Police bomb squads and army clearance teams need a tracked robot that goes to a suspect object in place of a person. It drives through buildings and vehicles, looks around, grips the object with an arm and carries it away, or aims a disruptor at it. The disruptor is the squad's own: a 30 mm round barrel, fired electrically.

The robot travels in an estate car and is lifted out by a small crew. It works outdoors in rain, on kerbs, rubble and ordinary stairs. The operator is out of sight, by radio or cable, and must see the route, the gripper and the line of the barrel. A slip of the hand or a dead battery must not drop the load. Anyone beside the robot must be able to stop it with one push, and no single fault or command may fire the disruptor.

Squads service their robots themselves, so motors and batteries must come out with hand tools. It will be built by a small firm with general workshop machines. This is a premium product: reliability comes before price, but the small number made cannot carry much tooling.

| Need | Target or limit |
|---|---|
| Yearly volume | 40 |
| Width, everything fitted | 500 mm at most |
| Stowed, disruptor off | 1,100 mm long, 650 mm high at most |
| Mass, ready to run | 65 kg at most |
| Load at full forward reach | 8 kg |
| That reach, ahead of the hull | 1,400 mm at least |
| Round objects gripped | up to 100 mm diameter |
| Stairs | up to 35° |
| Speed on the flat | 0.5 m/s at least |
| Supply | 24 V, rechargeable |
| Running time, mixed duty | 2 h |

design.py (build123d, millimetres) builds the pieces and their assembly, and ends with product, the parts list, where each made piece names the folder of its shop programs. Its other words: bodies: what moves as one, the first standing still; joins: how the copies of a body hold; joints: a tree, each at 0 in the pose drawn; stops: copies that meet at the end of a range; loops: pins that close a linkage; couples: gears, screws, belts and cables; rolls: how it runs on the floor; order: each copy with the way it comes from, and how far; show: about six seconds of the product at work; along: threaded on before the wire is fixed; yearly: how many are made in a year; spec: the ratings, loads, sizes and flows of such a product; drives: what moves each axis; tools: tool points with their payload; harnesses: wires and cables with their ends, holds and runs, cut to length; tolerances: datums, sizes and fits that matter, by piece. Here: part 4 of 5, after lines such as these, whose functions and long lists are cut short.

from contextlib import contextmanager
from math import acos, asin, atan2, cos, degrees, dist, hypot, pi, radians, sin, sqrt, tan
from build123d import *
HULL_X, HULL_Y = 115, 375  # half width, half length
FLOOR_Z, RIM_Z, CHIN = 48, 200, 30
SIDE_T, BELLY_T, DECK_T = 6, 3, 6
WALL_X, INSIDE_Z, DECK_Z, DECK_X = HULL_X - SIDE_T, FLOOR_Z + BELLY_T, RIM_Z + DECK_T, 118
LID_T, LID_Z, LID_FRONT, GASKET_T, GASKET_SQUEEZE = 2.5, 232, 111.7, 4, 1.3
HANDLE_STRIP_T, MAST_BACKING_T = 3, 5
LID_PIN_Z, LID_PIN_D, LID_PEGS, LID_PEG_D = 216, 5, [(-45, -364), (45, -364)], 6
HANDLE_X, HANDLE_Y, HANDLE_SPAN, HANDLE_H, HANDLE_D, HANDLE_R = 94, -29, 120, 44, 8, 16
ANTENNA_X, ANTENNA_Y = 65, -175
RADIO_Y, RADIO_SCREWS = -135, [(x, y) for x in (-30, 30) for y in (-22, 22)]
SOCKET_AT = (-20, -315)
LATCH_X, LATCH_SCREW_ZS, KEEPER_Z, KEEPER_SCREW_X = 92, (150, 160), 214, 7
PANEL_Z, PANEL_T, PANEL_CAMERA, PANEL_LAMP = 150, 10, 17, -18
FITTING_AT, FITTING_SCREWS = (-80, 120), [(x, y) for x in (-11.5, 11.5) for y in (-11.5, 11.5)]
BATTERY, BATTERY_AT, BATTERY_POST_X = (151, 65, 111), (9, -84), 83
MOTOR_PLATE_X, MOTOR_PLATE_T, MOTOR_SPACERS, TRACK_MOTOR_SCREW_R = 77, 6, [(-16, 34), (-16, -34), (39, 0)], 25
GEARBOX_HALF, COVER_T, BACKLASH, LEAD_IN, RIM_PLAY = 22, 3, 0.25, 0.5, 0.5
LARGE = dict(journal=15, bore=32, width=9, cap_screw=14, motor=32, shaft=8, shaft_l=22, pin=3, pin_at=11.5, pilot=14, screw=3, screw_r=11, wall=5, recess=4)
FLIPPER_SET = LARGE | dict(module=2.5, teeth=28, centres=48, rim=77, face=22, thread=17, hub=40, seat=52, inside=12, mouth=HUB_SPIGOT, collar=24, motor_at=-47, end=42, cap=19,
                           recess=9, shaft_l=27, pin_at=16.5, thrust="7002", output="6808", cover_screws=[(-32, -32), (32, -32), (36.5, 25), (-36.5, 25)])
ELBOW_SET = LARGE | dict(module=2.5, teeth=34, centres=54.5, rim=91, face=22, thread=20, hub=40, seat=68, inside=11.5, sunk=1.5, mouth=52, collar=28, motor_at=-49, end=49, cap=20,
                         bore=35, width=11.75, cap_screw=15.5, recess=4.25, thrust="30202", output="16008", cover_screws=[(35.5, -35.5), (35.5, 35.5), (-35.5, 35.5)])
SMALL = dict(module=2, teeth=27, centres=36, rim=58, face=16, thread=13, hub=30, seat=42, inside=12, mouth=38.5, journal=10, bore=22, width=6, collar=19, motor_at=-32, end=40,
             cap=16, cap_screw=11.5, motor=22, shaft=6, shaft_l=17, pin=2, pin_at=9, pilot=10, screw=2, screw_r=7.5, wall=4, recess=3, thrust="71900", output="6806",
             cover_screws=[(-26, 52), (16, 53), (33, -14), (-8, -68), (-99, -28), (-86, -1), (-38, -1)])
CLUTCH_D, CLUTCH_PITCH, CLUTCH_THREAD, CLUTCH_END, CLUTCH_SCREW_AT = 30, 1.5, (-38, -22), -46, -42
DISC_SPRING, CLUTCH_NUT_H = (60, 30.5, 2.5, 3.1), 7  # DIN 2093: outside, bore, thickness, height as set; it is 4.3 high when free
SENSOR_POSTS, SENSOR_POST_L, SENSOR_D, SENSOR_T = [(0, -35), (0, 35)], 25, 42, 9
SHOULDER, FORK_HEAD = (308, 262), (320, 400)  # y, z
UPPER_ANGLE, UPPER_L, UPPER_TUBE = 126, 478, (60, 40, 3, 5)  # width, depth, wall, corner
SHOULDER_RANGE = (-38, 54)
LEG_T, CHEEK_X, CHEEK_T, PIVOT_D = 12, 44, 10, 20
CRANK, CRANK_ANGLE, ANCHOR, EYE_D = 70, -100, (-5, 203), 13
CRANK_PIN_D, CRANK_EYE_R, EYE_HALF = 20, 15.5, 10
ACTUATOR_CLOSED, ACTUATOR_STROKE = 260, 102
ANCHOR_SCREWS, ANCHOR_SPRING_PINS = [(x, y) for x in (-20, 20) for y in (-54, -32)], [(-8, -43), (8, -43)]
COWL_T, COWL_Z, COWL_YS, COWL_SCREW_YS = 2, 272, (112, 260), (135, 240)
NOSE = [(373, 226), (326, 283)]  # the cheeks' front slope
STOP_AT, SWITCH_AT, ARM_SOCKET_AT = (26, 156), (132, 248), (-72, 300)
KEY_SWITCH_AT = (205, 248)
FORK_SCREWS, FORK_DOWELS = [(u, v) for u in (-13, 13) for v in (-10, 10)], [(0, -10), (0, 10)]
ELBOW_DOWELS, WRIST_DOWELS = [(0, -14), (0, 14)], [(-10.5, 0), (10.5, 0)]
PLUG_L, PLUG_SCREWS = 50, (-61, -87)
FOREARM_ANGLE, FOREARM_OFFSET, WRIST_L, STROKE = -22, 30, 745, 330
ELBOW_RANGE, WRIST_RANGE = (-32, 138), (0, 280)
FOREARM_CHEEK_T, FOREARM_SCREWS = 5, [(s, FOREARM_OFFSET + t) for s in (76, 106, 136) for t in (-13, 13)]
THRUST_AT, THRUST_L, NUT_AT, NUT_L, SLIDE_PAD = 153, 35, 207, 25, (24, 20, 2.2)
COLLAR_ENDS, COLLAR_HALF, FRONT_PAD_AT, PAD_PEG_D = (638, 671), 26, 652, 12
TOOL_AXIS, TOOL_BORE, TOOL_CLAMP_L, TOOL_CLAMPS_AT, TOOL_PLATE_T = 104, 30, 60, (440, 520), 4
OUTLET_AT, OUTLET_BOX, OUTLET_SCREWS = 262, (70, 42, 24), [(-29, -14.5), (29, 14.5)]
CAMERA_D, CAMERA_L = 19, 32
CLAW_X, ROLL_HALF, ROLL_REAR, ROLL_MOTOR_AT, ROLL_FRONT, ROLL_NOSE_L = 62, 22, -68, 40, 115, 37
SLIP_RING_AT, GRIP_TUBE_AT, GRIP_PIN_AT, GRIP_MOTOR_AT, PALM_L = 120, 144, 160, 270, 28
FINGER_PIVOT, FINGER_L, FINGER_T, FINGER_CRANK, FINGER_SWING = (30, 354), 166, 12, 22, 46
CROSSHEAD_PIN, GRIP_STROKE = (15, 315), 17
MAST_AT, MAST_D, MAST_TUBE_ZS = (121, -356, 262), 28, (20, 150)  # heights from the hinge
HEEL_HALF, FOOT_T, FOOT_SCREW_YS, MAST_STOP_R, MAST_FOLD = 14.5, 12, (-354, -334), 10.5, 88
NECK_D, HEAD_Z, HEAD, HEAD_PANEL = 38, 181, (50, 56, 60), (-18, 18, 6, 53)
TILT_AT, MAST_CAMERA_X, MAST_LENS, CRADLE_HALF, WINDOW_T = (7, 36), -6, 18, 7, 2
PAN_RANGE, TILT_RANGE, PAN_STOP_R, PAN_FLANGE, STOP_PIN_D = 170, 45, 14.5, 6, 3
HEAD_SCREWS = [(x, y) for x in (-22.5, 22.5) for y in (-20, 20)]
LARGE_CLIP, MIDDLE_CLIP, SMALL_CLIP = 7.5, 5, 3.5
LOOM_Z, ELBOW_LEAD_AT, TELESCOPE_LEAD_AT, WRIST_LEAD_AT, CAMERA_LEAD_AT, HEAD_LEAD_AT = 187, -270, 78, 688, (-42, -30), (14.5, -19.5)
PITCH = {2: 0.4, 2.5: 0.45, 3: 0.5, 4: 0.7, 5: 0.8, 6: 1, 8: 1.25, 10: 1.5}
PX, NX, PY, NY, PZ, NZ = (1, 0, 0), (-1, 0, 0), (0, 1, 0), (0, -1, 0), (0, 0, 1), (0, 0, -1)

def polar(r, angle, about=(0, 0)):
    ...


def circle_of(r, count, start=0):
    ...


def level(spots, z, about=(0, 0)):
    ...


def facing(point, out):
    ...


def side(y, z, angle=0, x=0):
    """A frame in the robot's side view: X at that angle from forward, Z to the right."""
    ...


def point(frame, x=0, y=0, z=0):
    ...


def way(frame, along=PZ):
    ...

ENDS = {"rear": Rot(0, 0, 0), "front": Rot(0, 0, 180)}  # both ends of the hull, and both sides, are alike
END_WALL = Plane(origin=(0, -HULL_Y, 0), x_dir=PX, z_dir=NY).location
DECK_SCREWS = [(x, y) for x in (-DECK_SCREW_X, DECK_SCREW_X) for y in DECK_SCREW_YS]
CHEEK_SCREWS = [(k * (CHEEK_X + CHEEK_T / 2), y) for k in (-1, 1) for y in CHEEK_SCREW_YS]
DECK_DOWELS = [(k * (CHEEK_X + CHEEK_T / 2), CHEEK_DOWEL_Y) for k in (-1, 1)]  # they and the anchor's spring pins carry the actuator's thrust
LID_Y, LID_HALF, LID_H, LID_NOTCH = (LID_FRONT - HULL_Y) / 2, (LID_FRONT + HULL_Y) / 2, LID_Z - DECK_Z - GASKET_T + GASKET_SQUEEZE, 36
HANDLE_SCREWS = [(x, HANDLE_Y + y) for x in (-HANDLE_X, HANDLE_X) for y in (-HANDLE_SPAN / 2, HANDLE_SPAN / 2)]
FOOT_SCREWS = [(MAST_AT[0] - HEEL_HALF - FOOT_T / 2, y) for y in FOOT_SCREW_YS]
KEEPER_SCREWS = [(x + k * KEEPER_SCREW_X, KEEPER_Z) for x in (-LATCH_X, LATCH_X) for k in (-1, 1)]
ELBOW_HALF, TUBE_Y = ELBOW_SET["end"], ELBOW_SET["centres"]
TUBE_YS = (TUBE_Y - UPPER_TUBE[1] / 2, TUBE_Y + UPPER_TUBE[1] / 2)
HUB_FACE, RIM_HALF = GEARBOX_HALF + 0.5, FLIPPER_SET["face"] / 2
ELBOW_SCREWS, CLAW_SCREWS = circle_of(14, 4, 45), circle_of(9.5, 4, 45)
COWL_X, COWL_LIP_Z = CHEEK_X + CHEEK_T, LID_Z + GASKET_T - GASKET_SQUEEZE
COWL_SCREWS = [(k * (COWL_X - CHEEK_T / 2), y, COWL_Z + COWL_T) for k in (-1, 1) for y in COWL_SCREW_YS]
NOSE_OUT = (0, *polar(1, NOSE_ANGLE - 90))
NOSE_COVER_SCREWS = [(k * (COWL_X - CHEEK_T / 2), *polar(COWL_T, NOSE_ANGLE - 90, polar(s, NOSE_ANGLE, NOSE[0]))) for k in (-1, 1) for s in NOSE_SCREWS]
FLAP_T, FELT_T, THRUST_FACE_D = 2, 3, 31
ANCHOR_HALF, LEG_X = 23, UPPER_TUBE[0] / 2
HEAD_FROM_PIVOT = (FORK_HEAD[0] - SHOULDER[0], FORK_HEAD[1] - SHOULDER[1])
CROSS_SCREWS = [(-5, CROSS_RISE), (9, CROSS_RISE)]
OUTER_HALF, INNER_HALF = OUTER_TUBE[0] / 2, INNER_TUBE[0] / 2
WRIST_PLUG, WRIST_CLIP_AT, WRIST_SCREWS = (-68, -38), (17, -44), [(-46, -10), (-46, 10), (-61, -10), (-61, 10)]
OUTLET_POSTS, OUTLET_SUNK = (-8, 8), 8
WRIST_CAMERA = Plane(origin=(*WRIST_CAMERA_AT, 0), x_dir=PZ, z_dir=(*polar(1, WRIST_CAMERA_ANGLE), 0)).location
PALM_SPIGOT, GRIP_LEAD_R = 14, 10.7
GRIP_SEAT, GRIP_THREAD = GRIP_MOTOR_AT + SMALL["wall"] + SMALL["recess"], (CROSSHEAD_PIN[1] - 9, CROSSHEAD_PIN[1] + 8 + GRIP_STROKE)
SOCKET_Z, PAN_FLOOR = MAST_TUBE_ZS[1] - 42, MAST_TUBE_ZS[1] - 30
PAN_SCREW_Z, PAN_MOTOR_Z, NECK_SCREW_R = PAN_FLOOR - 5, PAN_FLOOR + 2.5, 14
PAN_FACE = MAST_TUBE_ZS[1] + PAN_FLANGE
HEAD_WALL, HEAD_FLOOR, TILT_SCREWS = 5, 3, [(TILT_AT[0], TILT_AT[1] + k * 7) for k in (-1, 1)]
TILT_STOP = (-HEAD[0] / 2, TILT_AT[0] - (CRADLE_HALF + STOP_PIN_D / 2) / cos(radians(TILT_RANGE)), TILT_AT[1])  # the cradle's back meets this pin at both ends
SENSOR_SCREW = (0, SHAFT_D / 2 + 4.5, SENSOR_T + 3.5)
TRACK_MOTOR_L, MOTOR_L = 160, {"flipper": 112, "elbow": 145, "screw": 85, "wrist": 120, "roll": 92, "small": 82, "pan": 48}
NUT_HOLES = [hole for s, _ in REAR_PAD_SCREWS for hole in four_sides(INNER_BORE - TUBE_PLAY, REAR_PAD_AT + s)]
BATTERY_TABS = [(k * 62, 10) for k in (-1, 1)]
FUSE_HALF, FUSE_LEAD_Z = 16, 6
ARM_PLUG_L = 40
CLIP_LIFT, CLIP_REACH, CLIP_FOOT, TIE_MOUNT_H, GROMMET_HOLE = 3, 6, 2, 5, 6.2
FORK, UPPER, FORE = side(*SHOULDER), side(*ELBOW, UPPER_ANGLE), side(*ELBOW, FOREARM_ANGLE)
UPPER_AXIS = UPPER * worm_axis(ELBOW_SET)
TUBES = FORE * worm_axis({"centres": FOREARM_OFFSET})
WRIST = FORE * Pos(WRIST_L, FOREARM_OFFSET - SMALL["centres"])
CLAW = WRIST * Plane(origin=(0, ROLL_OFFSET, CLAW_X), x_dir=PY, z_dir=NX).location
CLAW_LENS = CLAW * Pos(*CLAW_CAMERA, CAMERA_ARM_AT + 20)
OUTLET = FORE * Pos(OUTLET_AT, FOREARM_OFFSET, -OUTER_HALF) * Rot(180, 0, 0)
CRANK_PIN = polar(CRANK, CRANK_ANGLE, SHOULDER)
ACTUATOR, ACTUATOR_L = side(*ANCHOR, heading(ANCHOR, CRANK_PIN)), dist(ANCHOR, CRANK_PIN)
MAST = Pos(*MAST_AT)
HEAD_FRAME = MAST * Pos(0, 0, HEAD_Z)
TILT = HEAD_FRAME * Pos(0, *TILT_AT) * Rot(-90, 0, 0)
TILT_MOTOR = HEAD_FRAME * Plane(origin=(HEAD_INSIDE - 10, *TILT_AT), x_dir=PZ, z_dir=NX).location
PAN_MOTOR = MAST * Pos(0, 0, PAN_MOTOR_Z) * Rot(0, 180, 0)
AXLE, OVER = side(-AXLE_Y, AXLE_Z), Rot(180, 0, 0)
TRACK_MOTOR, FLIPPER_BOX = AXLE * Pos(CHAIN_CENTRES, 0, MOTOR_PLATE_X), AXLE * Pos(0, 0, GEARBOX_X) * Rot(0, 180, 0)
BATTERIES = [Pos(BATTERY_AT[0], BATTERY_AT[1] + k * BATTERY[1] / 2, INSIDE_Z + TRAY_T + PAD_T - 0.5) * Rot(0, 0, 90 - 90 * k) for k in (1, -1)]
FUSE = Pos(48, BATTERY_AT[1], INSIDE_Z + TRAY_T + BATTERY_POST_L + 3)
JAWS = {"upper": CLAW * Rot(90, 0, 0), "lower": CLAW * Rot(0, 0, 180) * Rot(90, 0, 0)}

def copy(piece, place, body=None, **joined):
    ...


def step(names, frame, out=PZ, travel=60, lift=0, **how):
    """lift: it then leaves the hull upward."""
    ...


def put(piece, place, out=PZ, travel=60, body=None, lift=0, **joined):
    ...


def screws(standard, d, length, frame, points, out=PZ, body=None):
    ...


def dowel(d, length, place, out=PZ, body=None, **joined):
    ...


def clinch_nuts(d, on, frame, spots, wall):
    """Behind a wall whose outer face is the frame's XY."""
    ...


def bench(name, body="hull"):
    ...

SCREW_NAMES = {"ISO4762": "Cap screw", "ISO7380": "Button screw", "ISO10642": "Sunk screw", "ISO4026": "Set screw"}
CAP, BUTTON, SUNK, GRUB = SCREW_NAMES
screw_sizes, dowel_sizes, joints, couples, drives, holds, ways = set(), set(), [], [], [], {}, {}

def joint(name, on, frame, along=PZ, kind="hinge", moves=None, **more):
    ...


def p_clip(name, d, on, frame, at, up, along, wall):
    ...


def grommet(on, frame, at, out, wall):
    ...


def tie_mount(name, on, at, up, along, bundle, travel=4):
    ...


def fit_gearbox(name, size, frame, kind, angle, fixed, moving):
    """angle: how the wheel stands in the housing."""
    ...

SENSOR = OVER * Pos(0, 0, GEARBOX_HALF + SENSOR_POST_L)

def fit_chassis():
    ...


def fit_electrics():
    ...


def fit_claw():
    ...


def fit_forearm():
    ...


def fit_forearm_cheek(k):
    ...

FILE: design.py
def fit_arm():
    grommet(put("Upper arm", UPPER_AXIS), UPPER_AXIS, (UPPER_TUBE[1] / 2, 0, ELBOW_LEAD_AT), PX, UPPER_TUBE[2])
    with bench("elbow", "upper arm"):
        motor = fit_gearbox("elbow", ELBOW_SET, UPPER, "Elbow", FOREARM_ANGLE - UPPER_ANGLE, "upper arm", "forearm")
    step(["@elbow"], UPPER_AXIS, travel=160)
    plug = put("Fork plug", UPPER_AXIS * Pos(0, 0, -UPPER_L), NZ)
    for k in (-1, 1):  # the spring pins give to the holes' scatter, and go in before the screws
        out = (0, 0, k)
        screws(BUTTON, 6, 12, UPPER, [(u, TUBE_Y, k * LEG_X) for u in PLUG_SCREWS], out)
        leg = put("Fork leg", FORK * Pos(0, 0, k * LEG_X - LEG_T * (k < 0)), out)
        for u, v in FORK_DOWELS:
            put("Spring pin 8x30", UPPER * facing((u - UPPER_L, TUBE_Y + v, k * (LEG_X + LEG_T - 30)), out), press=[leg, plug])
        screws(BUTTON, 6, 25, UPPER, [(u - UPPER_L, TUBE_Y + v, k * (LEG_X + LEG_T)) for u, v in FORK_SCREWS], out)
    put("Cross piece", FORK, PX)
    for k in (-1, 1):
        screws(SUNK, 5, 20, FORK, level(CROSS_SCREWS, k * (LEG_X + LEG_T)), (0, 0, k))
    with bench("forearm", "forearm"):
        fit_forearm()
        fit_forearm_cheek(-1)
    step(["@forearm"], FORE, path=[way(FORE, (0, 0, -2)), way(FORE, (120, 0, 0))])
    fit_forearm_cheek(1)
    for k, cheek in ((-1, "Forearm cheek-1"), (1, "Forearm cheek-2")):
        for at in ELBOW_DOWELS:
            put("Spring pin 6x20", FORE * facing((*at, k * (OUTER_HALF + FOREARM_CHEEK_T - 20)), (0, 0, k)), body="forearm", press=[cheek, "Elbow gear-1"])
        screws(BUTTON, 6, 16, FORE, level(ELBOW_SCREWS, k * (OUTER_HALF + FOREARM_CHEEK_T)), (0, 0, k), "forearm")
    with bench("claw", "roll housing"):
        fit_claw()
    step(["@claw"], WRIST)
    screws(CAP, 5, 20, WRIST, level(CLAW_SCREWS, HUB_FACE + 10), body="roll housing")
    drives.append({"joint": "elbow", "by": motor, "rated": 205, "peak": 240, "speed": 5, "brake": True})


def fit_deck():
    put("Deck", Pos(0, 0, RIM_Z))
    with bench("arm", "upper arm"):
        fit_arm()
        with bench("actuator"):
            put("Anchor", Pos())
            actuator = [copy("Actuator", ACTUATOR, "actuator"), copy("Actuator rod", ACTUATOR * Pos(ACTUATOR_L, 0), "actuator rod")]
            step(actuator, ACTUATOR, PX)
            pin = put("Anchor pin", side(*ANCHOR), NZ)
            put("Circlip 13", side(*ANCHOR, -90, ANCHOR_HALF + 0.25), snap=pin)
        step(["@actuator"], Pos(), NZ, 110)
        for turn in (Pos(), OVER):
            put("Crank spacer", side(*CRANK_PIN) * turn, PX, 90)
        put("Crank pin", side(*CRANK_PIN), PZ, 100)
        screws(GRUB, 5, 5, side(*CRANK_PIN, CRANK_ANGLE), [(CRANK_PIN_D / 2 + 4.99, 0, k * (LEG_X + LEG_T / 2)) for k in (-1, 1)], PX)
    step(["@arm"], Pos(), PZ, 110)
    for at in ANCHOR_SPRING_PINS:  # they give to the scatter of the holes' distance
        put("Spring pin 6x20", Pos(*at, RIM_Z), NZ, press=["Deck-1", "Anchor-1"])
    screws(CAP, 6, 20, Pos(), level(ANCHOR_SCREWS, RIM_Z), NZ)
    for k, hand in ((-1, "Left"), (1, "Right")):
        with bench(hand + " cheek"):
            cheek = put(hand + " shoulder cheek", side(0, 0, 0, k * CHEEK_X - CHEEK_T * (k < 0)))
            put("Shoulder bush", facing((k * CHEEK_X, *SHOULDER), (k, 0, 0)), NZ, press=cheek)
            put("Shoulder felt", facing((k * CHEEK_X, *SHOULDER), (-k, 0, 0)), glue=cheek)
            put("Lid pin", facing((k * (CHEEK_X + CHEEK_T / 2), COWL_YS[0], LID_PIN_Z), NY), press=cheek)
        step([f"@{hand} cheek"], Pos(), path=[[6 * k, 0, 0], [0, 0, 30], [100 * k, 0, 0]])
    screws(CAP, 5, 16, Pos(), level(CHEEK_SCREWS, RIM_Z), NZ)
    for at in DECK_DOWELS:
        dowel(6, 16, Pos(*at, RIM_Z), NZ, press="Deck-1")
    for at in LID_PEGS:
        dowel(LID_PEG_D, 28, Pos(*at, RIM_Z), press="Deck-1")
    put("Shoulder pin", FORK, PZ, 180, "upper arm")
    screws(GRUB, 6, 10, FORK, [(PIVOT_D / 2 + 9, 0, 0)], PX, "upper arm")
    put("Arm socket", Pos(*ARM_SOCKET_AT, DECK_Z))
    put("Main switch", facing((COWL_X, *SWITCH_AT), PX))
    put("Key switch", facing((COWL_X, *KEY_SWITCH_AT), PX))
    with bench("nose"):
        cover = put("Nose cover", Pos())
        put("Shoulder flap", Plane(origin=(0, *NOSE[0]), x_dir=NX, z_dir=NOSE_OUT).location * Pos(0, 0, -FLAP_T), NZ, glue=cover)
    step(["@nose"], Pos(), PY)
    screws(BUTTON, 4, 8, Pos(), NOSE_COVER_SCREWS, NOSE_OUT)
    drives.append({"joint": "shoulder", "by": actuator, "rated": 300, "peak": 330, "speed": 8, "brake": True})


def fit_mast():
    heel = put("Mast heel", MAST)
    dowel(4, 12, MAST * facing((8 - HEEL_HALF, 0, MAST_STOP_R), NX), press=heel)
    tube = put("Mast tube", MAST, glue=heel)
    put("Pan socket", MAST, glue=tube)
    p_clip("mast", SMALL_CLIP, tube, MAST * Rot(0, 0, -85), (MAST_D / 2, SMALL_CLIP / 2 + CLIP_REACH, SOCKET_Z - 3), PX, PZ, 3)
    with bench("head", "head"):
        dowel(STOP_PIN_D, 8, MAST * Pos(0, PAN_STOP_R, PAN_FACE - 2.5), NZ, press=put("Neck", MAST))
        pan = [copy("Pan gearmotor", PAN_MOTOR), copy("Pan gearmotor shaft", PAN_MOTOR, "mast")]
        step(pan, MAST, PZ, 90)
        screws(GRUB, 4, 10, MAST, [(17.975, 0, HEAD_Z - 20)], PX)
        inlet = grommet(put("Camera head", HEAD_FRAME), HEAD_FRAME, (*HEAD_LEAD_AT, 0), NZ, HEAD_FLOOR)
        holds["head"] = {"by": inlet, "at": point(HEAD_FRAME, *HEAD_LEAD_AT, HEAD_FLOOR / 2), "along": PZ}
        screws(BUTTON, 3, 8, HEAD_FRAME, level(circle_of(NECK_SCREW_R, 3, 60), HEAD_FLOOR))
        with bench("tilt", "camera"):
            cradle = put("Camera cradle", TILT)
            put("Camera", TILT * Pos(MAST_CAMERA_X, 0, MAST_LENS), glue=cradle)
            tilt = [copy("Tilt gearmotor", TILT_MOTOR, "head"), copy("Tilt gearmotor shaft", TILT_MOTOR)]
            step(tilt, TILT, PX)
            screws(GRUB, 3, 6, TILT, [(6.5, 0, CRADLE_HALF)])
        step(["@tilt"], MAST, PZ, 70)
        screws(CAP, 2, 8, HEAD_FRAME, [(HEAD[0] / 2, y, z) for y, z in TILT_SCREWS], PX)
        dowel(STOP_PIN_D, 8, HEAD_FRAME * facing(TILT_STOP, PX) * Pos(0, 0, 0.5), NZ, press="Camera head-1")
        put("Window", HEAD_FRAME * Pos(0, HEAD[1] / 2, HEAD[2] / 2) * Rot(-90, 0, 0), glue="Camera head-1")
    step(["@head"], MAST)
    screws(GRUB, 3, 12, MAST, [(0, 13, PAN_SCREW_Z)], PY)
    drives.extend([{"joint": "pan", "by": pan, "rated": 0.5, "peak": 1, "speed": 45}, {"joint": "tilt", "by": tilt, "rated": 0.2, "peak": 0.4, "speed": 45, "brake": True}])

def fit_lid():
    under = LID_Z - LID_T
    lid = put("Lid", Pos(0, LID_Y, LID_Z) * Rot(0, 180, 0))
    clinch_nuts(3, lid, END_WALL, KEEPER_SCREWS, LID_T)
    for x in (-HANDLE_X, HANDLE_X):
        put("Handle", Pos(x, HANDLE_Y, LID_Z))
        put("Handle strip", Pos(x, HANDLE_Y, under - HANDLE_STRIP_T), NZ)
    screws(BUTTON, 5, 12, Pos(), level(HANDLE_SCREWS, under - HANDLE_STRIP_T), NZ)
    for piece, at in (("Data antenna", (-ANTENNA_X, ANTENNA_Y)), ("Video antenna", (ANTENNA_X, ANTENNA_Y)), ("Mast socket", SOCKET_AT)):
        put(piece, Pos(*at, LID_Z))
        put("Nut M12", Pos(*at, under) * OVER)
    put("Radio", Pos(0, RADIO_Y, under), NZ)
    screws(BUTTON, 3, 8, Pos(), level(RADIO_SCREWS, LID_Z, (0, RADIO_Y)))
    put("Mast foot", side(*MAST_AT[1:], 0, MAST_AT[0] - HEEL_HALF), PY)
    put("Mast backing", Pos(0, 0, under - MAST_BACKING_T), NZ, glue=lid)
    screws(BUTTON, 6, 16, Pos(), level(FOOT_SCREWS, under - MAST_BACKING_T), NZ)
    with bench("mast", "mast"):
        fit_mast()
    step(["@mast"], MAST, PX)
    put("Star knob", MAST * facing((HEEL_HALF, 0, 0), PX))
    tie_mount("mast foot", "Lid-1", (70, -360, LID_Z), PZ, PX, 3.4)
    put("Mast plug", Pos(*SOCKET_AT, LID_Z))


def fit_hull_ties():
    for k, y in enumerate((-160, -45, 60), 1):
        tie_mount(f"right {k}", "Hull side-1", (WALL_X, y, LOOM_Z), NX, PY, 10.5)
    for k, y in enumerate((-215, -70, 75, 220), 1):
        tie_mount(f"left {k}", "Hull side-2", (-WALL_X, y, LOOM_Z - 19.5), PX, PY, 8.6)
        tie_mount(f"high left {k}", "Hull side-2", (-WALL_X, y + 25, LOOM_Z), PX, PY, 6.6)
    tie_mount("rear wall", "Belly-1", (-72, BELLY_T - HULL_Y, 162), PY, PZ, 3)
    tie_mount("front wall", "Belly-1", (-60, HULL_Y - BELLY_T, 142), NY, PX, 6.6)


def fit_arm_clips():
    put("Arm plug", Pos(*ARM_SOCKET_AT, DECK_Z), press="Arm socket-1")  # it latches, and a pull on its sleeve frees it
    for k, y in enumerate((-56, 60), 1):
        tie_mount(f"deck {k}", "Deck-1", (42, y, DECK_Z), PZ, PY, 8)
    tie_mount("cheek", "Right shoulder cheek-1", (CHEEK_X, 146, 227), NX, (0, *polar(1, 35)), 7.5, 11)
    p_clip("fork", LARGE_CLIP, "Fork leg-1", FORK, (2, 78, -LEG_X - LEG_T), NZ, (*HEAD_FROM_PIVOT, 0), LEG_T)
    p_clip("under elbow", LARGE_CLIP, "Upper arm-1", UPPER, (-108, TUBE_Y + 4, LEG_X), PZ, (1, 1.5, 0), UPPER_TUBE[2])
    p_clip("over elbow", LARGE_CLIP, "Forearm cheek-2", FORE, (121, FOREARM_OFFSET, OUTER_HALF + FOREARM_CHEEK_T), PZ, NX, FOREARM_CHEEK_T)
    for name, at in (("tool plate", (520, 104)), ("fixed end", (563, 54.5))):
        p_clip(name, MIDDLE_CLIP, "Tool plate-1", FORE, (*at, -OUTER_HALF - TOOL_PLATE_T), NZ, PX, TOOL_PLATE_T)
    p_clip("moving end", MIDDLE_CLIP, "Wrist cover-1", WRIST, (-72, -9, -GEARBOX_HALF), NZ, PX, COVER_T)
    p_clip("wrist cover", SMALL_CLIP, "Wrist cover-1", WRIST, (*WRIST_CLIP_AT, -GEARBOX_HALF), NZ, NY, COVER_T)
    p_clip("wrist axis", SMALL_CLIP, "Roll housing-1", CLAW, (-ROLL_HALF, -7, 0), NX, PY, 8)
    p_clip("roll housing", SMALL_CLIP, "Roll housing-1", CLAW, (-ROLL_HALF, -8, 70), NX, PZ, 8)


def fit_covers():
    with bench("cowl"):
        cowl = put("Cowl", Pos())
        put("Cowl gasket", Pos(0, 0, COWL_LIP_Z - GASKET_T), NZ, glue=cowl)
        put("Shoulder lip", Pos(), NZ, glue=cowl)
        put("Stop button", Pos(*STOP_AT, COWL_Z + COWL_T))
        put("Nut M16", Pos(*STOP_AT, COWL_Z) * OVER)
    put("Lid gasket", Pos(0, 0, DECK_Z), NY, 20, lift=60, glue="Deck-1")
    step(["@cowl"], Pos(), path=[[0, -3, 0], [0, 0, 50]])
    screws(BUTTON, 4, 8, Pos(), COWL_SCREWS)
    with bench("lid"):
        fit_lid()
    step(["@lid"], Pos(), turn={"at": [0, LID_FRONT, LID_PIN_Z], "axis": NX, "angle": 0.7}, path=[[0, -20, 0], [0, 0, 60]])  # with its rear raised over the pegs
    for x in (-LATCH_X, LATCH_X):
        step([copy(piece, END_WALL * Pos(x, 0)) for piece in ("Latch", "Keeper")], END_WALL)
        screws(BUTTON, 4, 6, END_WALL, [(x, z, 2) for z in LATCH_SCREW_ZS])
    screws(BUTTON, 3, 6, END_WALL, level(KEEPER_SCREWS, 2))
    put("Rain cover", HEAD_FRAME * Pos(0, 0, HEAD[2]), body="head")
    screws(CAP, 2.5, 6, HEAD_FRAME, level(HEAD_SCREWS, HEAD[2] + 2), body="head")


joint("shoulder", "hull", FORK, moves="upper arm", range=SHOULDER_RANGE)
joint("actuator", "hull", ACTUATOR)
joint("actuator rod", "actuator", ACTUATOR * Pos(ACTUATOR_CLOSED - 50, 0), PX, "slide", range=[ACTUATOR_CLOSED - ACTUATOR_L, ACTUATOR_CLOSED + ACTUATOR_STROKE - ACTUATOR_L])
joint("elbow", "upper arm", FORE, moves="forearm", range=ELBOW_RANGE)
joint("telescope", "forearm", TUBES * Pos(0, 0, FRONT_PAD_AT), kind="slide", moves="inner tube", range=[0, STROKE])
joint("lead screw", "forearm", TUBES * Pos(0, 0, THRUST_AT))
joint("wrist", "inner tube", WRIST, moves="roll housing", range=WRIST_RANGE)
joint("claw roll", "roll housing", CLAW * Pos(0, 0, ROLL_FRONT), moves="claw", after={"wrist": 180})
joint("grip", "claw", CLAW * Pos(0, 0, CROSSHEAD_PIN[1]), kind="slide", moves="crosshead", range=[0, GRIP_STROKE])
joint("grip screw", "claw", CLAW * Pos(0, 0, GRIP_SEAT))
for jaw, jaw_frame in JAWS.items():
    joint(jaw + " finger", "claw", jaw_frame * Pos(*FINGER_PIVOT))
    joint(jaw + " link", "crosshead", jaw_frame * Pos(*CROSSHEAD_PIN))
joint("mast fold", "hull", MAST, NX, moves="mast", range=[0, MAST_FOLD], holds_by=["Mast heel-1", "Mast foot-1"])
joint("pan", "mast", HEAD_FRAME, moves="head", range=[-PAN_RANGE, PAN_RANGE])
joint("tilt", "head", TILT, PX, moves="camera", range=[-TILT_RANGE, TILT_RANGE])

fit_chassis()
fit_electrics()
fit_hull_ties()
with bench("deck"):
    fit_deck()
step(["@deck"], Pos(), travel=120)
screws(SUNK, 3, 16, Pos(), level(DECK_SCREWS, DECK_Z))  # the sealant under deck, hubs and wall fittings is left out
fit_arm_clips()
fit_covers()


# Wiring inside the housings
# Rails: VBAT, 24 V 30 A, from two batteries in series through a 30 A blade fuse and the main switch. It is charged with 2 A from the rear socket, through J10, a fuse and a diode.
# VM, 24 V, is VBAT behind the contactor K1. The controller reads the large bridges' currents, and keeps their sum to 24 A, or 33 A for seconds.
# VBRAKE, 24 V 2 A, is VBAT behind the fuse F3 and the stop button (J11). It alone feeds K1's coil and the brake coils, so no motor that runs on can keep a brake lifted.
#   Its loss also clears a latch, which shuts the large bridges and keeps K1 open until the operator resets it.
# +24V, 1.5 A, is VBAT behind the fuse F1, ahead of K1 and the breakers. +12V and +5V, 1 A each, come from converters on +24V.
#   Track motors, 7.8 A, 10.5 A on stairs, 16 A peak: two BTN8982 and a self-resetting 10 A breaker each, J2 and J3 with 13 A contacts. Their brakes, 0.4 A: Q2.
#   Shoulder actuator, 6.6 A: two BTN8982 and a 7.5 A breaker, J4; its brake lifts with its motor, and its potentiometer goes to an analogue input.
#   Flipper motors, 2.8 A, 3.6 A peak: two BTN8982 and a 4 A fuse each, J5 and J6, with their brakes (Q3) and their shafts' absolute sensors.
#   Elbow, 2.8 A, 3.5 A peak: two BTN8982 and a 4 A fuse, J7. Telescope, wrist, roll and grip, 1 to 2 A: a DRV8871 each, which limits its current, J7.
#   Brakes (Q4) and absolute encoders of elbow and wrist, and the encoder of the telescope, which is homed on its stop: J8.
#   Pan and tilt, 0.1 A: a DRV8871 each, J13; their clutches slip at the stops. Lamps: Q5, J9 and J10.
#   Tool outlet, 3 A: from VM through the fuse F2, the key (J11), the arming relay K2 and the firing relay K3, to J14 and a screened pair. Both relays open both poles,
#   and K3 shorts the pair until it fires. The operator's arming switch works K2 by a line of its own from radio or tether; the processor works only K3, and reads K2 back.
#   Five cameras on +12V go through the video switch to radio (J12) and tether (J10); the intercom goes to the radio.

def fine(nets, colours, amps=0.1):
    return [(net, f"AWG28 PTFE {colour}", amps) for net, colour in zip(nets.split(), colours.split())]


def pair(nets, wire, amps):
    return [(net, f"{wire} {colour}", amps) for net, colour in zip(nets.split(), ("red", "black"))]


MOTOR_WIRES = {"right": ("AWG16 silicone", 10.5), "left": ("AWG16 silicone", 10.5), "shoulder": ("AWG16 silicone", 6.6), "rear": ("AWG22 PTFE", 2.8), "front": ("AWG22 PTFE", 2.8),
               "elbow": ("AWG22 PTFE", 2.8), "telescope": ("AWG24 PTFE", 2), "wrist": ("AWG24 PTFE", 1.8), "roll": ("AWG26 PTFE", 1), "grip": ("AWG24 PTFE", 1.8),
               "pan": ("AWG28 PTFE", 0.1), "tilt": ("AWG28 PTFE", 0.1)}
CIRCUITS = {
    **{axis: pair(f"{axis}_1 {axis}_2".upper(), *wire) for axis, wire in MOTOR_WIRES.items()},
    **{f"camera {k}": fine(f"+12V GND VIDEO{k}", "red black yellow") for k in (1, 2, 3, 4, 5)},
    "outlet": pair("OUTLET_1 OUTLET_2", "AWG22 PTFE", 3), "lamp": fine("+24V LAMP", "orange grey"), "stop": pair("VSTOP VBRAKE", "AWG24 PTFE", 1.4),
    "key": pair("FUSED KEYED", "AWG22 PTFE", 3), "intercom": fine("SPEAKER MIC GND", "white blue black"),
    "tether": fine("RS485_A RS485_B VIDEO GND ARMING_ON", "green white yellow black brown") + pair("CHARGE GND", "AWG24 PTFE", 2),
    "radio": fine("+12V GND RADIO_RX RADIO_TX VIDEO SPEAKER MIC ARMING_ON", "red black green violet yellow white blue brown", 0.5),
}
for axis in ("right", "left"):
    CIRCUITS[axis] += pair("VBRAKE BRAKE", "AWG22 PTFE", 0.4)
for axis in ("rear", "front"):
    CIRCUITS[axis] += [("VBRAKE", "AWG22 PTFE white", 0.15), ("FLIPPER_BRAKE", "AWG22 PTFE brown", 0.15)]
    CIRCUITS[axis + " sensor"] = fine(f"+5V GND SSI_CLOCK {axis}_SSI".upper(), "orange grey green blue", 0.02)
for axis in ("elbow", "wrist"):
    CIRCUITS[axis] += fine("VBRAKE ARM_BRAKE", "white brown", 0.15) + fine(f"+5V GND SSI_CLOCK {axis}_SSI".upper(), "orange grey green blue", 0.05)
CIRCUITS["telescope"] += fine("+5V GND TELESCOPE_A TELESCOPE_B", "orange grey green blue", 0.02)
CIRCUITS["shoulder"] += fine("SHOULDER_POT +5V GND", "green orange grey", 0.01)


def cores(loads, part=slice(None)):
    return [(load, pin, *core) for load in loads.split(", ") for pin, core in list(enumerate(CIRCUITS[load], 1))[part]]


# The board's sockets: place, angle, and what hangs on their pins
SOCKETS = {
    "J1": ((52, 70), 0, []),
    "J2": ((-48, 70), 180, cores("right")),
    "J3": ((-17, 70), 180, cores("left")),
    "J4": ((17, 70), 180, cores("shoulder")),
    "J5": ((-64, 22), 90, cores("rear, rear sensor")),
    "J6": ((64, -18), 270, cores("front, front sensor")),
    "J7": ((-64, -20), 270, cores("elbow, telescope, wrist, roll, grip", slice(2))),
    "J8": ((-64, -54), 90, cores("elbow, telescope", slice(2, None)) + cores("camera 3") + cores("wrist, camera 5", slice(-1, None))),
    "J9": ((-44, -56), 0, cores("camera 2, lamp, intercom")),
    "J10": ((-48, -73), 0, cores("camera 1, lamp, tether")),
    "J11": ((64, 14), 90, cores("stop, key")),
    "J12": ((22, -73), 0, cores("radio")),
    "J13": ((64, -54), 90, cores("pan, tilt, camera 4")),
    "J14": ((-11, -72), 0, cores("outlet")),
}
SHARES_PINS = {"elbow": "wrist", "camera 3": "camera 5"}  # supply, brake and clock wires of the second start at the first's pins of the arm's plug
HIGH_CURRENT = 13  # Mini-Fit Plus HCS contacts


def on_board(*refs, **more):
    return {ref: {"board": "Controller board-1", "ref": ref, "keyed": "by label and length", **more} for ref in refs}


def end_on(on, frame, at, out, by="lead", **more):
    return {"on": on, "by": by, "at": point(frame, *at), "out": way(frame, out), **more}


def solder_on(on, frame, at, out, row=PY, **more):
    """The wires are threaded through their grommet bare, and soldered to the unit's tags."""
    return end_on(on, frame, at, out, "solder", row=way(frame, row), pitch=1.5, **more)


def back_plug(on, frame, at, by, after, row=PY):
    """On the back of a motor or a camera. The contacts are threaded through their grommet before the housing goes on, and it is plugged while that back can be reached."""
    return end_on(on, frame, at, NZ, by, row=way(frame, row), after=after, fitted_in_place=True, keyed="by length")


def from_board(*refs):
    return [[net, f"{ref}.{k}", f"{load}.{pin}", wire, amps] for ref in refs for k, (load, pin, net, wire, amps) in enumerate(SOCKETS[ref][2], 1)]


def to_socket(*refs):
    return [[net, start, f"socket.{k}", *rest] for k, (net, start, _, *rest) in enumerate(from_board(*refs), 1)]


def from_plug(*refs):
    wires = []
    for k, (load, pin, net, *wire) in enumerate((core for ref in refs for core in SOCKETS[ref][2]), 1):
        wires += [[net, f"plug.{k}", f"{name}.{pin}", *wire] for name in (load, SHARES_PINS.get(load)) if name and CIRCUITS[name][pin - 1][0] == net]
    return wires


def going_to(load, wires):
    return [wire for wire in wires if wire[2].startswith(load + ".")]


SIGNAL_CABLE, SENSOR_CABLE, MOTOR_CABLE = ("0.08 screened PTFE cable", 4.4), ("0.08 PTFE cable", 5.2), ("0.34 PTFE cable", 4.2)
THIN_CABLE, FIRING_CABLE = ("0.08 PTFE cable", 3), ("0.34 screened twisted PTFE flex cable", 3)  # the firing pair's screen ends on the shell of the arm's plug
ARM_FEED, ARM_WIRES = to_socket("J7", "J8", "J14"), from_plug("J7", "J8", "J14")


def multicore(kind, d, wires):
    """The same connections as the cores of one jacketed cable."""
    start, stop = (contact.split(".")[0] for contact in wires[0][1:3])
    return {"kind": f"{len(wires)}x{kind}", "d": d, "from": start, "to": stop,
            "cores": [[net, a.split(".")[1], b.split(".")[1], wire.split()[-1], amps] for net, a, b, wire, amps in wires]}


def run(start, length, stop, frame=Location(), *points, cover=None, **how):
    via = [start, length, *[point(frame, *p) for p in points], stop]
    return {"via": via, **({"cover": cover} if cover else {}), **how} if cover or how else via


def tie(name, on, frame, at, along=PX):
    holds[name] = {"tie": on, "at": point(frame, *at), "along": way(frame, along)}


def harness(name, after, ends, runs, **conductors):
    used = {stop for r in runs for stop in (r["via"] if "via" in r else r) if isinstance(stop, str)}
    harnesses.append({"name": name, "after": after, "ends": ends, "holds": {k: v for k, v in holds.items() if k in used}, "runs": runs, **conductors})


harnesses, HULL, FRONT = [], Location(), ENDS["front"]
TRACK_LEAD, SLANT = (*polar(29, 45), -122), (*polar(1, 45), 0)
FLIPPER_LEAD = (FLIPPER_SET["motor_at"] - MOTOR_L["flipper"], FLIPPER_SET["centres"], 0)
SENSOR_LEAD = ((*polar(SENSOR_D / 2, -125), SENSOR_T / 2), (*polar(1, -125), 0))
HULL_WIRED, DECK_WIRED = holds["front wall"]["tie"], holds["cheek"]["tie"]


def battery_tab(number, k):
    x, y = BATTERY_TABS[k > 0]
    return end_on(f"Battery-{number}", BATTERIES[number - 1], (x - 3 * k, y, BATTERY[2] + 4.5), (-k, 0, 0), "spade 6.3")


def wall_ends(number, end, fitting, piece, connect):
    wall = end * END_WALL
    return {f"camera {number}": end_on(f"Camera-{number}", wall, (0, PANEL_Z + PANEL_CAMERA, PANEL_T - CAMERA_L), NZ),
            "lamp": solder_on(f"Lamp-{number}", wall, (0, PANEL_Z + PANEL_LAMP, PANEL_T - 5), NZ), fitting: connect(piece, wall, (*FITTING_AT, -12), NZ)}


harness("Right track", HULL_WIRED, on_board("J2", amps=HIGH_CURRENT) | {"right": end_on("Track gearmotor-1", TRACK_MOTOR, TRACK_LEAD, SLANT)},
        [run("J2", 140, "right", HULL, (-30, -188, 196), (-40, -166, 175), (-45, -166, 140), cover="sleeve")], wires=from_board("J2"))
harness("Rear flippers", HULL_WIRED, on_board("J5") | {
    "rear": end_on("Flipper gearmotor-1", FLIPPER_BOX, FLIPPER_LEAD, NX), "rear sensor": end_on("Angle sensor-1", FLIPPER_BOX * SENSOR, *SENSOR_LEAD)},
    [run("J5", 222, "rear", HULL, (-49, -235, 187), (-72, -170, 178), (-85, -115, 174), (-86, -103, 152)),
     run("J5", 150, "rear sensor", HULL, (-52, -240, 184), (-64, -228, 168), (-65, -228, 142), (-56, -250, 128), (-44, -264, 126))],
    cables=[multicore(*MOTOR_CABLE, going_to("rear", from_board("J5"))), multicore(*THIN_CABLE, going_to("rear sensor", from_board("J5")))])
tie("front motor", "Flipper gearmotor-2", HULL, (70.3, 175, 142), PY)
harness("Front drives", DECK_WIRED, on_board("J3", "J4", amps=HIGH_CURRENT) | on_board("J6") | {
    "left": end_on("Track gearmotor-2", FRONT * TRACK_MOTOR, TRACK_LEAD, SLANT), "front": end_on("Flipper gearmotor-2", FRONT * FLIPPER_BOX, FLIPPER_LEAD, NX),
    "shoulder": end_on("Actuator-1", ACTUATOR, (40, -50, 27), PZ), "front sensor": end_on("Angle sensor-2", FRONT * FLIPPER_BOX * SENSOR, *SENSOR_LEAD)},
    [run("J3", 165, "right 1", HULL, (12, -210, 196), (50, -222, 200), (90, -200, 192)), run("J4", 100, "right 1", HULL, (44, -192, 192), (62, -180, 188), (88, -178, 187)),
     run("J6", 150, "right 1", HULL, (92, -275, 184), (99, -220, 186)), run("right 1", 116, "right 2", cover="braid"), run("right 2", 106, "right 3", cover="braid"),
     run("right 2", 135, "shoulder", HULL, (90, 0, 178), (58, 30, 153), cover="sleeve"), run("right 3", 165, "left", HULL, (70, 110, 176), (50, 155, 142), cover="sleeve"),
     run("right 3", 91, "front", HULL, (94, 86, 168), (86, 107, 145)), run("right 3", 140, "front motor", HULL, (84, 105, 172), (68, 145, 148)),
     run("front motor", 120, "front sensor", HULL, (58, 220, 140), (40, 255, 130))],
    wires=from_board("J3", "J4"), cables=[multicore(*MOTOR_CABLE, going_to("front", from_board("J6"))), multicore(*THIN_CABLE, going_to("front sensor", from_board("J6")))])
harness("Battery link", HULL_WIRED, {"plus": battery_tab(1, -1), "minus": battery_tab(2, 1)},
        [run("plus", 115, "minus", HULL, (-18, -55, 175), (-12, -84, 177), (-18, -113, 175))], wires=[["LINK", "plus.1", "minus.1", "AWG12 silicone blue", 24]])
harness("Fuse lead", HULL_WIRED, {"plus": battery_tab(2, -1), "fuse": end_on("Fuse holder-1", FUSE, (-FUSE_HALF, 0, FUSE_LEAD_Z), NX)},
        [run("plus", 95, "fuse", HULL, (28, -126, 172), (10, -105, 175))], wires=[["BATTERY", "plus.1", "fuse.1", "AWG12 silicone red", 24]])
harness("Supply", DECK_WIRED, on_board("J1", "J11") | {
    "fuse": end_on("Fuse holder-1", FUSE, (FUSE_HALF, 0, FUSE_LEAD_Z), PX), "minus": battery_tab(1, 1) | {"after": HULL_WIRED},
    "switch": end_on("Main switch-1", HULL, (COWL_X - 20, *SWITCH_AT), NX, "screw", row=PY, pitch=8),
    "stop": end_on("Stop button-1", HULL, (*STOP_AT, COWL_Z + COWL_T - 18), NZ, "solder", row=PX, pitch=5),
    "key": end_on("Key switch-1", HULL, (COWL_X - 22, *KEY_SWITCH_AT), NX, "solder", row=PY, pitch=5)},
    [run("J1", 230, "minus", HULL, (68, -185, 203), (45, -150, 195), (22, -95, 188), (20, -62, 180), (32, -44, 172)), run("J1", 185, "deck 1", HULL, (78, -185, 205), (72, -140, 196), (46, -90, 212)),
     run("fuse", 140, "deck 1", HULL, (80, -92, 178), (78, -110, 186), (54, -114, 198), (42, -92, 210)), run("J11", 250, "deck 1", HULL, (86, -240, 196), (86, -185, 202), (76, -130, 202), (46, -88, 216), cover="sleeve"),
     run("deck 1", 117, "deck 2", cover="braid"), run("deck 2", 93, "cheek", HULL, (30.5, 108, 215), cover="braid"),
     run("cheek", 112, "switch", HULL, (32, 161, 237), (19, 167, 244), (6, 157, 249), (5, 142, 250), (14, 132, 248)), run("cheek", 100, "stop", HULL, (37, 176, 246), (33, 176, 234), (26, 158, 240)),
     run("cheek", 90, "key", HULL, (28, 175, 238), (12, 192, 244), (18, 205, 248))],
    wires=[["GND", "J1.1", "minus.1", "AWG12 silicone black", 24], ["VBAT", "J1.2", "switch.2", "AWG12 silicone red", 24],
           ["FUSED_BATTERY", "fuse.1", "switch.1", "AWG12 silicone red", 24], *from_board("J11")])
harness("Rear wall", HULL_WIRED, on_board("J10", fitted_in_place=True) | wall_ends(1, HULL, "tether", "Tether socket-1", solder_on),
        [run("J10", 85, "rear wall", HULL, (-38, -352, 180), (-62, -363, 182), cover="sleeve"), run("J10", 75, "camera 1", HULL, (-20, -336, 178), (-4, -328, 172)),
         run("lamp", 110, "rear wall", END_WALL, (-12, 130, -10), (-55, 130, -9), (-72, 148, -9.5)),
         run("tether", 60, "rear wall", END_WALL, (-78, 130, -24), (-73, 146, -12), cover="twisted")], wires=from_board("J10"))
harness("Front wall", HULL_WIRED, on_board("J9", fitted_in_place=True) | wall_ends(2, FRONT, "intercom", "Intercom-1", end_on),
        [run("J9", 195, "high left 1", HULL, (-26, -315, 188), (-60, -270, 200), (-96, -220, 189)), *[run(f"high left {k}", 146, f"high left {k + 1}") for k in (1, 2, 3)],
         run("high left 4", 165, "front wall", HULL, (-98, 300, 175), (-90, 352, 150)), run("front wall", 95, "camera 2", HULL, (-30, 358, 146), (-6, 342, 156)),
         run("front wall", 80, "lamp", HULL, (-14, 363, 134)), run("front wall", 170, "intercom", HULL, (-20, 362, 120), (50, 352, 114), (74, 348, 119))],
        cables=[multicore(*THIN_CABLE, going_to(load, from_board("J9"))) for load in ("camera 2", "lamp", "intercom")])
harness("Arm feed", DECK_WIRED, on_board("J7", "J8", "J14") | {"socket": end_on("Arm socket-1", HULL, (*ARM_SOCKET_AT, DECK_Z - 14), NZ)},
        [run("J7", 115, "left 1", HULL, (-55, -282, 184), (-90, -250, 173)), run("J8", 148, "left 1", HULL, (-56, -316, 183), (-94, -255, 172)),
         run("J14", 225, "left 1", HULL, (2, -338, 192), (-45, -312, 196), (-92, -268, 178)),
         *[run(f"left {k}", 146, f"left {k + 1}", cover="braid") for k in (1, 2, 3)], run("left 4", 120, "socket", HULL, (-88, 265, 158), (-74, 294, 168), cover="braid")],
        wires=to_socket("J7"), cables=[multicore(*kind, [w for w in ARM_FEED if w[1].startswith(ref)]) for ref, kind in (("J8", SENSOR_CABLE), ("J14", FIRING_CABLE))])
harness("Mast feed", "Lid gasket-1", on_board("J13") | {"socket": end_on("Mast socket-1", HULL, (*SOCKET_AT, LID_Z - 12), NZ)},
        [run("J13", 210, "socket", HULL, (78, -310, 186), (40, -262, 190), (0, -280, 192), (-18, -310, 203))], cables=[multicore(*SIGNAL_CABLE, to_socket("J13"))])
harness("Radio", "Lid gasket-1", on_board("J12") | {"radio": end_on("Radio-1", HULL, (0, RADIO_Y - 28, LID_Z - 13), NY, "JST GH 8", row=PX)},
        [run("J12", 270, "radio", HULL, (52, -330, 176), (62, -290, 178), (25, -245, 180), (-25, -225, 205), (-8, -190, 218))], cables=[multicore(*SIGNAL_CABLE, from_board("J12"))])
for hand, aerial in ((-1, "Data antenna"), (1, "Video antenna")):
    harness(aerial + " lead", "Radio-1", {"antenna": end_on(aerial + "-1", HULL, (hand * ANTENNA_X, ANTENNA_Y + 6, LID_Z - 10), PY),
                                          "radio": end_on("Radio-1", HULL, (hand * 36, RADIO_Y + 12, LID_Z - 11), (hand, 0, 0), "SMA")},
            [run("antenna", 65, "radio", HULL, (hand * 70, -140, 221), (hand * 64, -126, 221))], cables=[{"kind": "coax RG178", "d": 1.8, "from": "antenna", "to": "radio"}])

for k, u in enumerate((-440, -318, -168), 1):
    tie(f"upper arm {k}", "Upper arm-1", UPPER, (u, TUBE_YS[0] - 4.2, -20))
tie("forearm", "Outer tube-1", FORE, (305, 56.2, -12))
tie("saddle", "Outer tube-1", FORE, (395, 54.4, -22.8))
harness("Arm", holds["roll housing"]["by"], {
    "plug": end_on("Arm socket-1", HULL, (*ARM_SOCKET_AT, DECK_Z + ARM_PLUG_L), PZ, "push-pull 30", drawn="Arm plug-1", amps=3.5, fitted_in_place=True),
    "elbow": back_plug("Elbow gearmotor-1", UPPER_AXIS, (0, 0, -ELBOW_HALF - MOTOR_L["elbow"]), "Micro-Fit 2x4", "Elbow gearmotor-1"),
    "telescope": back_plug("Telescope gearmotor-1", TUBES, (5, -5, THRUST_AT - MOTOR_L["screw"]), "JST PHD 6", "Nut plate-4"),
    "outlet": end_on("Outlet post-1", OUTLET, (14 - OUTLET_BOX[0] / 2, 0, 12), PX, "solder", after="Outlet post-2",
                     pins={str(k): point(OUTLET, 14 - OUTLET_BOX[0] / 2, y, 12) for k, y in enumerate(OUTLET_POSTS, 1)}),
    "wrist": back_plug("Wrist gearmotor-1", TUBES, (3, 0, WRIST_L + SMALL["motor_at"] - MOTOR_L["wrist"]), "JST PHD 8", "Wrist gearmotor-1"),
    "camera 3": back_plug("Camera-3", WRIST * WRIST_CAMERA, (0, 0, -CAMERA_L), "JST GH 3", "Wrist cover-1"),
    "camera 5": back_plug("Claw camera-1", CLAW_LENS, (0, 0, -CAMERA_L), "JST GH 3", "Claw camera-1"),
    "roll": back_plug("Roll gearmotor-1", CLAW, (0, 0, ROLL_MOTOR_AT - MOTOR_L["roll"]), "JST PH 2", "Roll gearmotor-1"),
    "grip": end_on("Slip ring stator-1", CLAW, (-16.5, 0, ROLL_FRONT + 15), NX, after="Slip ring stator-1")},  # its own leads, drawn through the bush as it goes in
    [run("plug", 130, "fork", FORK, (-6, 15, -72), (-1, 50, -54), cover="braid"),
     run("fork", 140, "upper arm 1", FORK, (10, 108, -51), (34, 140, -48), (30, 166, -27), cover="braid"),
     run("upper arm 1", 123, "upper arm 2", cover="braid"), run("upper arm 2", 151, "upper arm 3", cover="braid"),
     run("upper arm 2", 150, "elbow", UPPER, (-294, 23, -12), (-276, 20, -2), (ELBOW_LEAD_AT, 35, 0), (-258, 53, 0), cover="sleeve"),
     run("upper arm 3", 120, "under elbow", UPPER, (-142, 26, -8), (-133, 22, 16), (-125, 33, 36), cover="braid"),
     run("under elbow", 450, "over elbow", HULL, (38, 40, 732), (40, -15, 762), (40, -35, 805), (40, -8, 848), (39, 55, 858), (36, 130, 830), cover="braid"),
     run("over elbow", 195, "telescope", FORE, (144, 42, 33), (134, 66, 16), (90, 70, 1), (TELESCOPE_LEAD_AT, 56, 0), (TELESCOPE_LEAD_AT, 47.5, 0), (72, 45, -10), (66, 42, -13), (61, 36, -8), cover="sleeve"),
     run("over elbow", 215, "forearm", FORE, (158, 46, 33), (195, 76, 10), (240, 76, -10), (280, 59, -12), cover="braid"),
     run("forearm", 180, "outlet", FORE, (330, 57, -20), (342, 42, -33), (320, 30, -34.5), (285, 30, -34.5)),
     run("forearm", 91, "saddle", cover="braid"), run("saddle", 140, "tool plate", FORE, (420, 60, -27), (470, 76, -32), (500, 99, -32), cover="braid"),
     run("tool plate", 125, "fixed end", FORE, (565, 103, -32), (592, 80, -32), (580, 57, -32), cover="braid"),
     run("fixed end", 545, "moving end", FORE, (470, 55, -32), (395, 56, -32), (372, 33, -33), (395, 11, -33), (530, 11, -34), (615, 10, -33), cover="braid"),
     run("moving end", 275, "wrist", WRIST, (-48, 2, -29), (-36, 45, -28), (-48, 68, -12), (WRIST_LEAD_AT - WRIST_L, 58, 0), (-62, 49, 0), (-110, 48.7, 0), (-162, 48, 0), (-170, 40, 0), cover="sleeve"),
     run("moving end", 105, "camera 3", WRIST, (-58, -17, -33), (-46, -26, -34), (*CAMERA_LEAD_AT, -20), (-32, -41, -2), cover="sleeve"),
     run("moving end", 152, "wrist cover", WRIST, (-56, -28, -27), (-44, -58, -27), (-8, -84, -27), (16, -66, -27), cover="sleeve"),
     run("wrist cover", 330, "wrist axis", WRIST, (22, -15, -34), (50, 18, -52), (62, 50, -66), (36, 62, -56), (12, 34, -52), (2, 8, -50),
         (0, 0, -34), (0, 0, -18), (0, 0, 32), (0, 4, 52), cover="sleeve"),
     run("wrist axis", 215, "roll", WRIST, (16, 6, 90), (70, 0, 78), (112, 16, 65), (98, 36, CLAW_X), (72, 36, CLAW_X), cover="sleeve"),
     run("wrist axis", 122, "camera 5", CLAW, (-20, -40, 6), (8, -61, 36), cover="sleeve"),
     run("wrist axis", 85, "roll housing", WRIST, (-10, 9, 86), (-32, 9, 78), cover="sleeve"),
     run("roll housing", 81, "grip", CLAW, (-34, -5, 100), (-36, -1, 122), (-24, 0, ROLL_FRONT + 15), cover="sleeve")],
    wires=[wire for wire in ARM_WIRES if wire not in going_to("outlet", ARM_WIRES)], cables=[multicore(*FIRING_CABLE, going_to("outlet", ARM_WIRES))])

harness("Grip", "Lip seal-1", {"ring": solder_on("Slip ring rotor-1", CLAW, (GRIP_LEAD_R, 0, SLIP_RING_AT + 20), PZ, PX),
                             "motor": end_on("Grip gearmotor-1", CLAW, (5, 0, GRIP_MOTOR_AT - MOTOR_L["small"]), NZ)},
        [run("ring", 105, "motor", CLAW, (GRIP_LEAD_R, 0, 171), (8, 10, 176), (-4, 13, 177), (-13, 0, 178), (-4, -12, 179), (5, -3, 181))], wires=[[net, f"ring.{pin}", f"motor.{pin}", wire, amps] for _, pin, net, wire, amps in cores("grip")])

harness("Mast", "Mast plug-1", {
    "plug": end_on("Mast socket-1", Pos(*SOCKET_AT, LID_Z), (24, 0, 13), PX, "M12 8", drawn="Mast plug-1", fitted_in_place=True),
    "pan": solder_on("Pan gearmotor-1", PAN_MOTOR, (0, 0, -MOTOR_L["pan"]), NZ, after="Pan gearmotor-1"),
    "tilt": solder_on("Tilt gearmotor-1", HEAD_FRAME, (15, TILT_AT[0] - 6, 20), NY, PX, after="Tilt gearmotor-1"),
    "camera 4": end_on("Camera-4", TILT, (MAST_CAMERA_X, 0, MAST_LENS - CAMERA_L), NZ)},
    [run("plug", 95, "mast foot", HULL, (35, -325, 243), (55, -358, 238), cover="sleeve"),
     run("mast foot", 174, "mast", MAST, (-28, -20, -8), (-14, -22, 40), (4, -18, 85), cover="sleeve"),
     run("mast", 105, "head", MAST, (20, -26, 130), (30, -38, 150), (18, -24, 166), cover="sleeve"),
     run("head", 60, "pan", HEAD_FRAME, (9, -12, 17), (0, 0, 8)), run("head", 35, "tilt", HEAD_FRAME, (15, -14, 18)),
     run("head", 75, "camera 4", HEAD_FRAME, (12, -19, 35), (3, -21, 46), (-6, -17, 39))], wires=from_plug("J13"))

# Pieces

AL, AL_SHEET, AL_HARD, POM, BRONZE, STAINLESS = "aluminium 6061-T6", "aluminium 5052-H32", "aluminium 7075-T6", "acetal (POM)", "phosphor bronze", "stainless steel 303"
# 42CrMo4 is bought quenched and tempered.
# The worm wheels' CuAl10 is wrought bar of CuAl10Ni5Fe4, CW307G R680 to EN 12163.
# The foam is closed-cell EPDM
POWDER, ANODISED, RUBBER = "black paint", "black anodised", "black rubber"
MADE = [
    (AL_SHEET, POWDER, "Hull side, Belly, Lid, Cowl, Nose cover, Rain cover, Cable tray"),
    (AL_SHEET, "aluminium", "Battery tray, Battery bar, Electronics box, Jaw"),
    (AL, ANODISED, "Deck, Camera panel, Hub housing, Main wheel, Tip carrier, Rail bracket, Shoe bracket, Flipper housing, Elbow housing, Elbow cover, Gear cover, Wrist cap, "
                   "Left shoulder cheek, Right shoulder cheek, Anchor, Cross piece, Fork plug, Upper arm, Outer tube, Inner tube, Collar, Tool plate, Tool saddle, Tool guide, "
                   "Camera arm, Wrist housing, Wrist cover, Roll housing, Roll cover, Roll nose, Grip tube, Palm, Palm cap, Palm plate, "
                   "Mast foot, Mast heel, Mast tube, Neck, Camera head, Camera cradle"),
    (AL, "aluminium", "Battery post, Box post, Motor plate, Motor spacer, Thrust block, Thrust cap, Worm cap, Elbow cap, Motor flange, Handle strip, Mast backing"),
    (AL, "#a58c4a anodised", "Tool clamp"),
    (AL_HARD, ANODISED, "Idler sleeve, Flipper arm, Fork leg, Forearm cheek"),
    (AL_HARD, "aluminium", "Finger"),
    (POM, "black plastic", "Flipper wheel, Tip wheel, Track rail, Tension shoe, Rear pad, Front pad, Outlet box, Crank spacer"),
    ("acrylic", "clear", "Window"),
    ("PET", "black plastic", "Rear shim, Front shim"),
    ("bronze CuAl10", "bronze", "Flipper gear, Elbow gear, Wrist gear"),
    (BRONZE, "bronze", "Shoulder bush, Crosshead, Finger bush"),
    (BRONZE, POWDER, "Pan socket"),
    (STAINLESS, "stainless steel", "Drive sleeve, Tip axle, Hub cap, Shoulder pin, Screw spindle, Grip screw, Lid pin"),
    ("stainless steel 304", "stainless steel", "Handle, Finger link, Nut plate"),
    ("alloy steel 42CrMo4", "steel", "Worm, Elbow worm, Wrist worm, Clutch hub, Clutch cone"),
    ("alloy steel 42CrMo4", "nickel", "Flipper shaft, Flipper hub, Anchor pin, Crank pin, Roll spindle"),
    ("rubber NR", "#3a3a3a rubber", "Main belt, Flipper belt"),
    ("rubber EPDM", RUBBER, "Battery pad, Battery stop, Finger pad, Wiper, Shoulder flap"),
    ("felt", "black felt", "Shoulder felt"),
    ("foam", RUBBER, "Lid gasket, Cowl gasket"),
    ("FR4", "green plastic", "Controller board"),
]
BEARINGS = {"16008": (40, 68, 9), "30202": (15, 35, 11.75), "6806": (30, 42, 7), "6808": (40, 52, 7), "7002": (15, 32, 9), "71900": (10, 22, 6)}


def female(points, out, d, depth, pitch=None):
    return [{"male": False, "d": d, "pitch": pitch or PITCH[d], "from": list(p), "to": [a - depth * b for a, b in zip(p, out)]} for p in points]


def male(d, pitch, z0, z1):
    return [{"male": True, "d": d, "pitch": pitch, "from": [0, 0, z0], "to": [0, 0, z1]}]


def bought(name, grams, material="steel", finish="steel", **more):
    return {"bought": name, "grams": grams, "material": material, "finish": finish, **more}


def gearmotor(piece, name, grams, threads, shaft_grams=15):
    return {piece: bought(name, grams, threads=threads), piece + " shaft": bought(name, shaft_grams)}


def face_threads(size):
    return female(level(circle_of(size["screw_r"], 4, 45), 0), PZ, size["screw"], 6)


pieces = {name: {"folder": name.lower().replace(" ", "_"), "material": material, "finish": finish} for material, finish, names in MADE for name in names.split(", ")}
pieces["Grip screw"]["threads"] = male(10, PITCH[10], *GRIP_THREAD)
pieces["Clutch hub"]["threads"] = male(CLUTCH_D, CLUTCH_PITCH, *CLUTCH_THREAD) + female([(0, -CLUTCH_D / 2, CLUTCH_SCREW_AT)], NY, 4, 6)
pieces["Crosshead"]["threads"] = female([(0, 0, 8)], PZ, 10, 16)
pieces |= {f"{SCREW_NAMES[standard]} M{d}x{length}": {"bought": f"{standard} M{d}x{length}", "finish": "stainless steel"} for standard, d, length in sorted(screw_sizes)}
pieces |= {f"Dowel {d}x{length}": {"bought": f"ISO2338 {d}x{length}"} for d, length in sorted(dowel_sizes)}
for kind, build, grams in (("6806", "sealed ball", 26), ("6808", "sealed ball", 34), ("16008", "sealed ball", 125), ("7002", "angular contact ball", 30), ("71900", "angular contact ball", 10),
                           ("30202", "taper roller", 54)):
    title = f"{build} bearing {kind}, {'x'.join(map(str, BEARINGS[kind]))}"
    pieces |= {f"Bearing {kind} inner": bought(title, 0.3 * grams), f"Bearing {kind} outer": bought(title, 0.7 * grams)}
ACTUATOR_NAME = "linear actuator 24 V 6.6 A 6800 N 9.5 mm/s, ball screw, stroke 102, with bushed rod eye 20, brake, overload clutch and potentiometer"
SENSOR_NAME = "hollow-shaft absolute magnetic encoder, bore 18, 5 V, SSI"
LEAD_SCREW_NAME, SLIP_RING_NAME = "lead screw set Tr12x2 with machined end, stop collar and bronze block nut", "through-bore slip ring 15x33, 2 ways 2 A"
pieces |= {
    **gearmotor("Track gearmotor", "planetary gear motor 60 mm 24 V 160 W 3200 rpm 25:1 with keyed shaft and spring-applied brake", 2100, female(level(circle_of(TRACK_MOTOR_SCREW_R, 4, 45), 0), PZ, 5, 10), 40),
    **gearmotor("Flipper gearmotor", "planetary gear motor 32 mm 24 V 60 W 166:1 7.6 Nm with spring-applied brake", 490, face_threads(LARGE)),
    **gearmotor("Elbow gearmotor", "high-torque planetary gear motor 32 mm 24 V 60 W 280:1 12 Nm, 15 Nm peak, with spring-applied brake and batteryless multi-turn absolute encoder", 610, face_threads(LARGE)),
    **gearmotor("Telescope gearmotor", "planetary gear motor 32 mm 24 V 40 W 14:1 with Hall encoder", 330, face_threads(LARGE)),
    **gearmotor("Roll gearmotor", "high-torque planetary gear motor 32 mm 24 V 20 W 531:1 10 Nm", 400, face_threads(LARGE)),
    **gearmotor("Wrist gearmotor", "planetary gear motor 22 mm 24 V 35 W 196:1 3.7 Nm with spring-applied brake and batteryless multi-turn absolute encoder", 235, face_threads(SMALL), 7),
    **gearmotor("Grip gearmotor", "planetary gear motor 22 mm 24 V 35 W 84:1 2 Nm", 160, face_threads(SMALL), 7),
    **gearmotor("Pan gearmotor", "planetary gear motor 16 mm 24 V 2 W 850:1 with slip clutch", 45, [], 0.8),
    **gearmotor("Tilt gearmotor", "micro worm gear motor 24 V 1 W 1000:1 with slip clutch", 22, female([(k * 7, 0, -10) for k in (-1, 1)], NZ, 2, 4), 0.6),
    "Actuator": bought(ACTUATOR_NAME, 1800, "aluminium", POWDER),
    "Actuator rod": bought(ACTUATOR_NAME, 400, finish="stainless steel"),
    "Lead screw": bought(LEAD_SCREW_NAME, 275),
    "Lead nut": bought(LEAD_SCREW_NAME, 180, "bronze", "bronze", threads=[t for at, out in NUT_HOLES for t in female([at], out, 3, 7.5)]),
    "Slip ring stator": bought(SLIP_RING_NAME, 18, "plastic", "black plastic"),
    "Slip ring rotor": bought(SLIP_RING_NAME, 12, "plastic", "black plastic"),
    "Angle sensor": bought(SENSOR_NAME, 22, "PBT", "black plastic"),
    "Angle sensor rotor": bought(SENSOR_NAME, 14, "aluminium", "aluminium", threads=female([SENSOR_SCREW], PY, 3, 4.5)),
    "Sensor post": bought("hexagon spacer M3x25, male and female", 5, "brass", "nickel", threads=male(3, PITCH[3], 0, -6) + female([(0, 0, SENSOR_POST_L)], PZ, 3, 7)),
    "Disc spring": bought("disc spring DIN2093 60x30.5x2.5", 41, "spring steel", "blackened steel"),
    "Clutch nut": bought("slotted lock nut KM6 M30x1.5", 43, threads=female([(0, 0, CLUTCH_NUT_H)], PZ, CLUTCH_D, CLUTCH_NUT_H, CLUTCH_PITCH)),
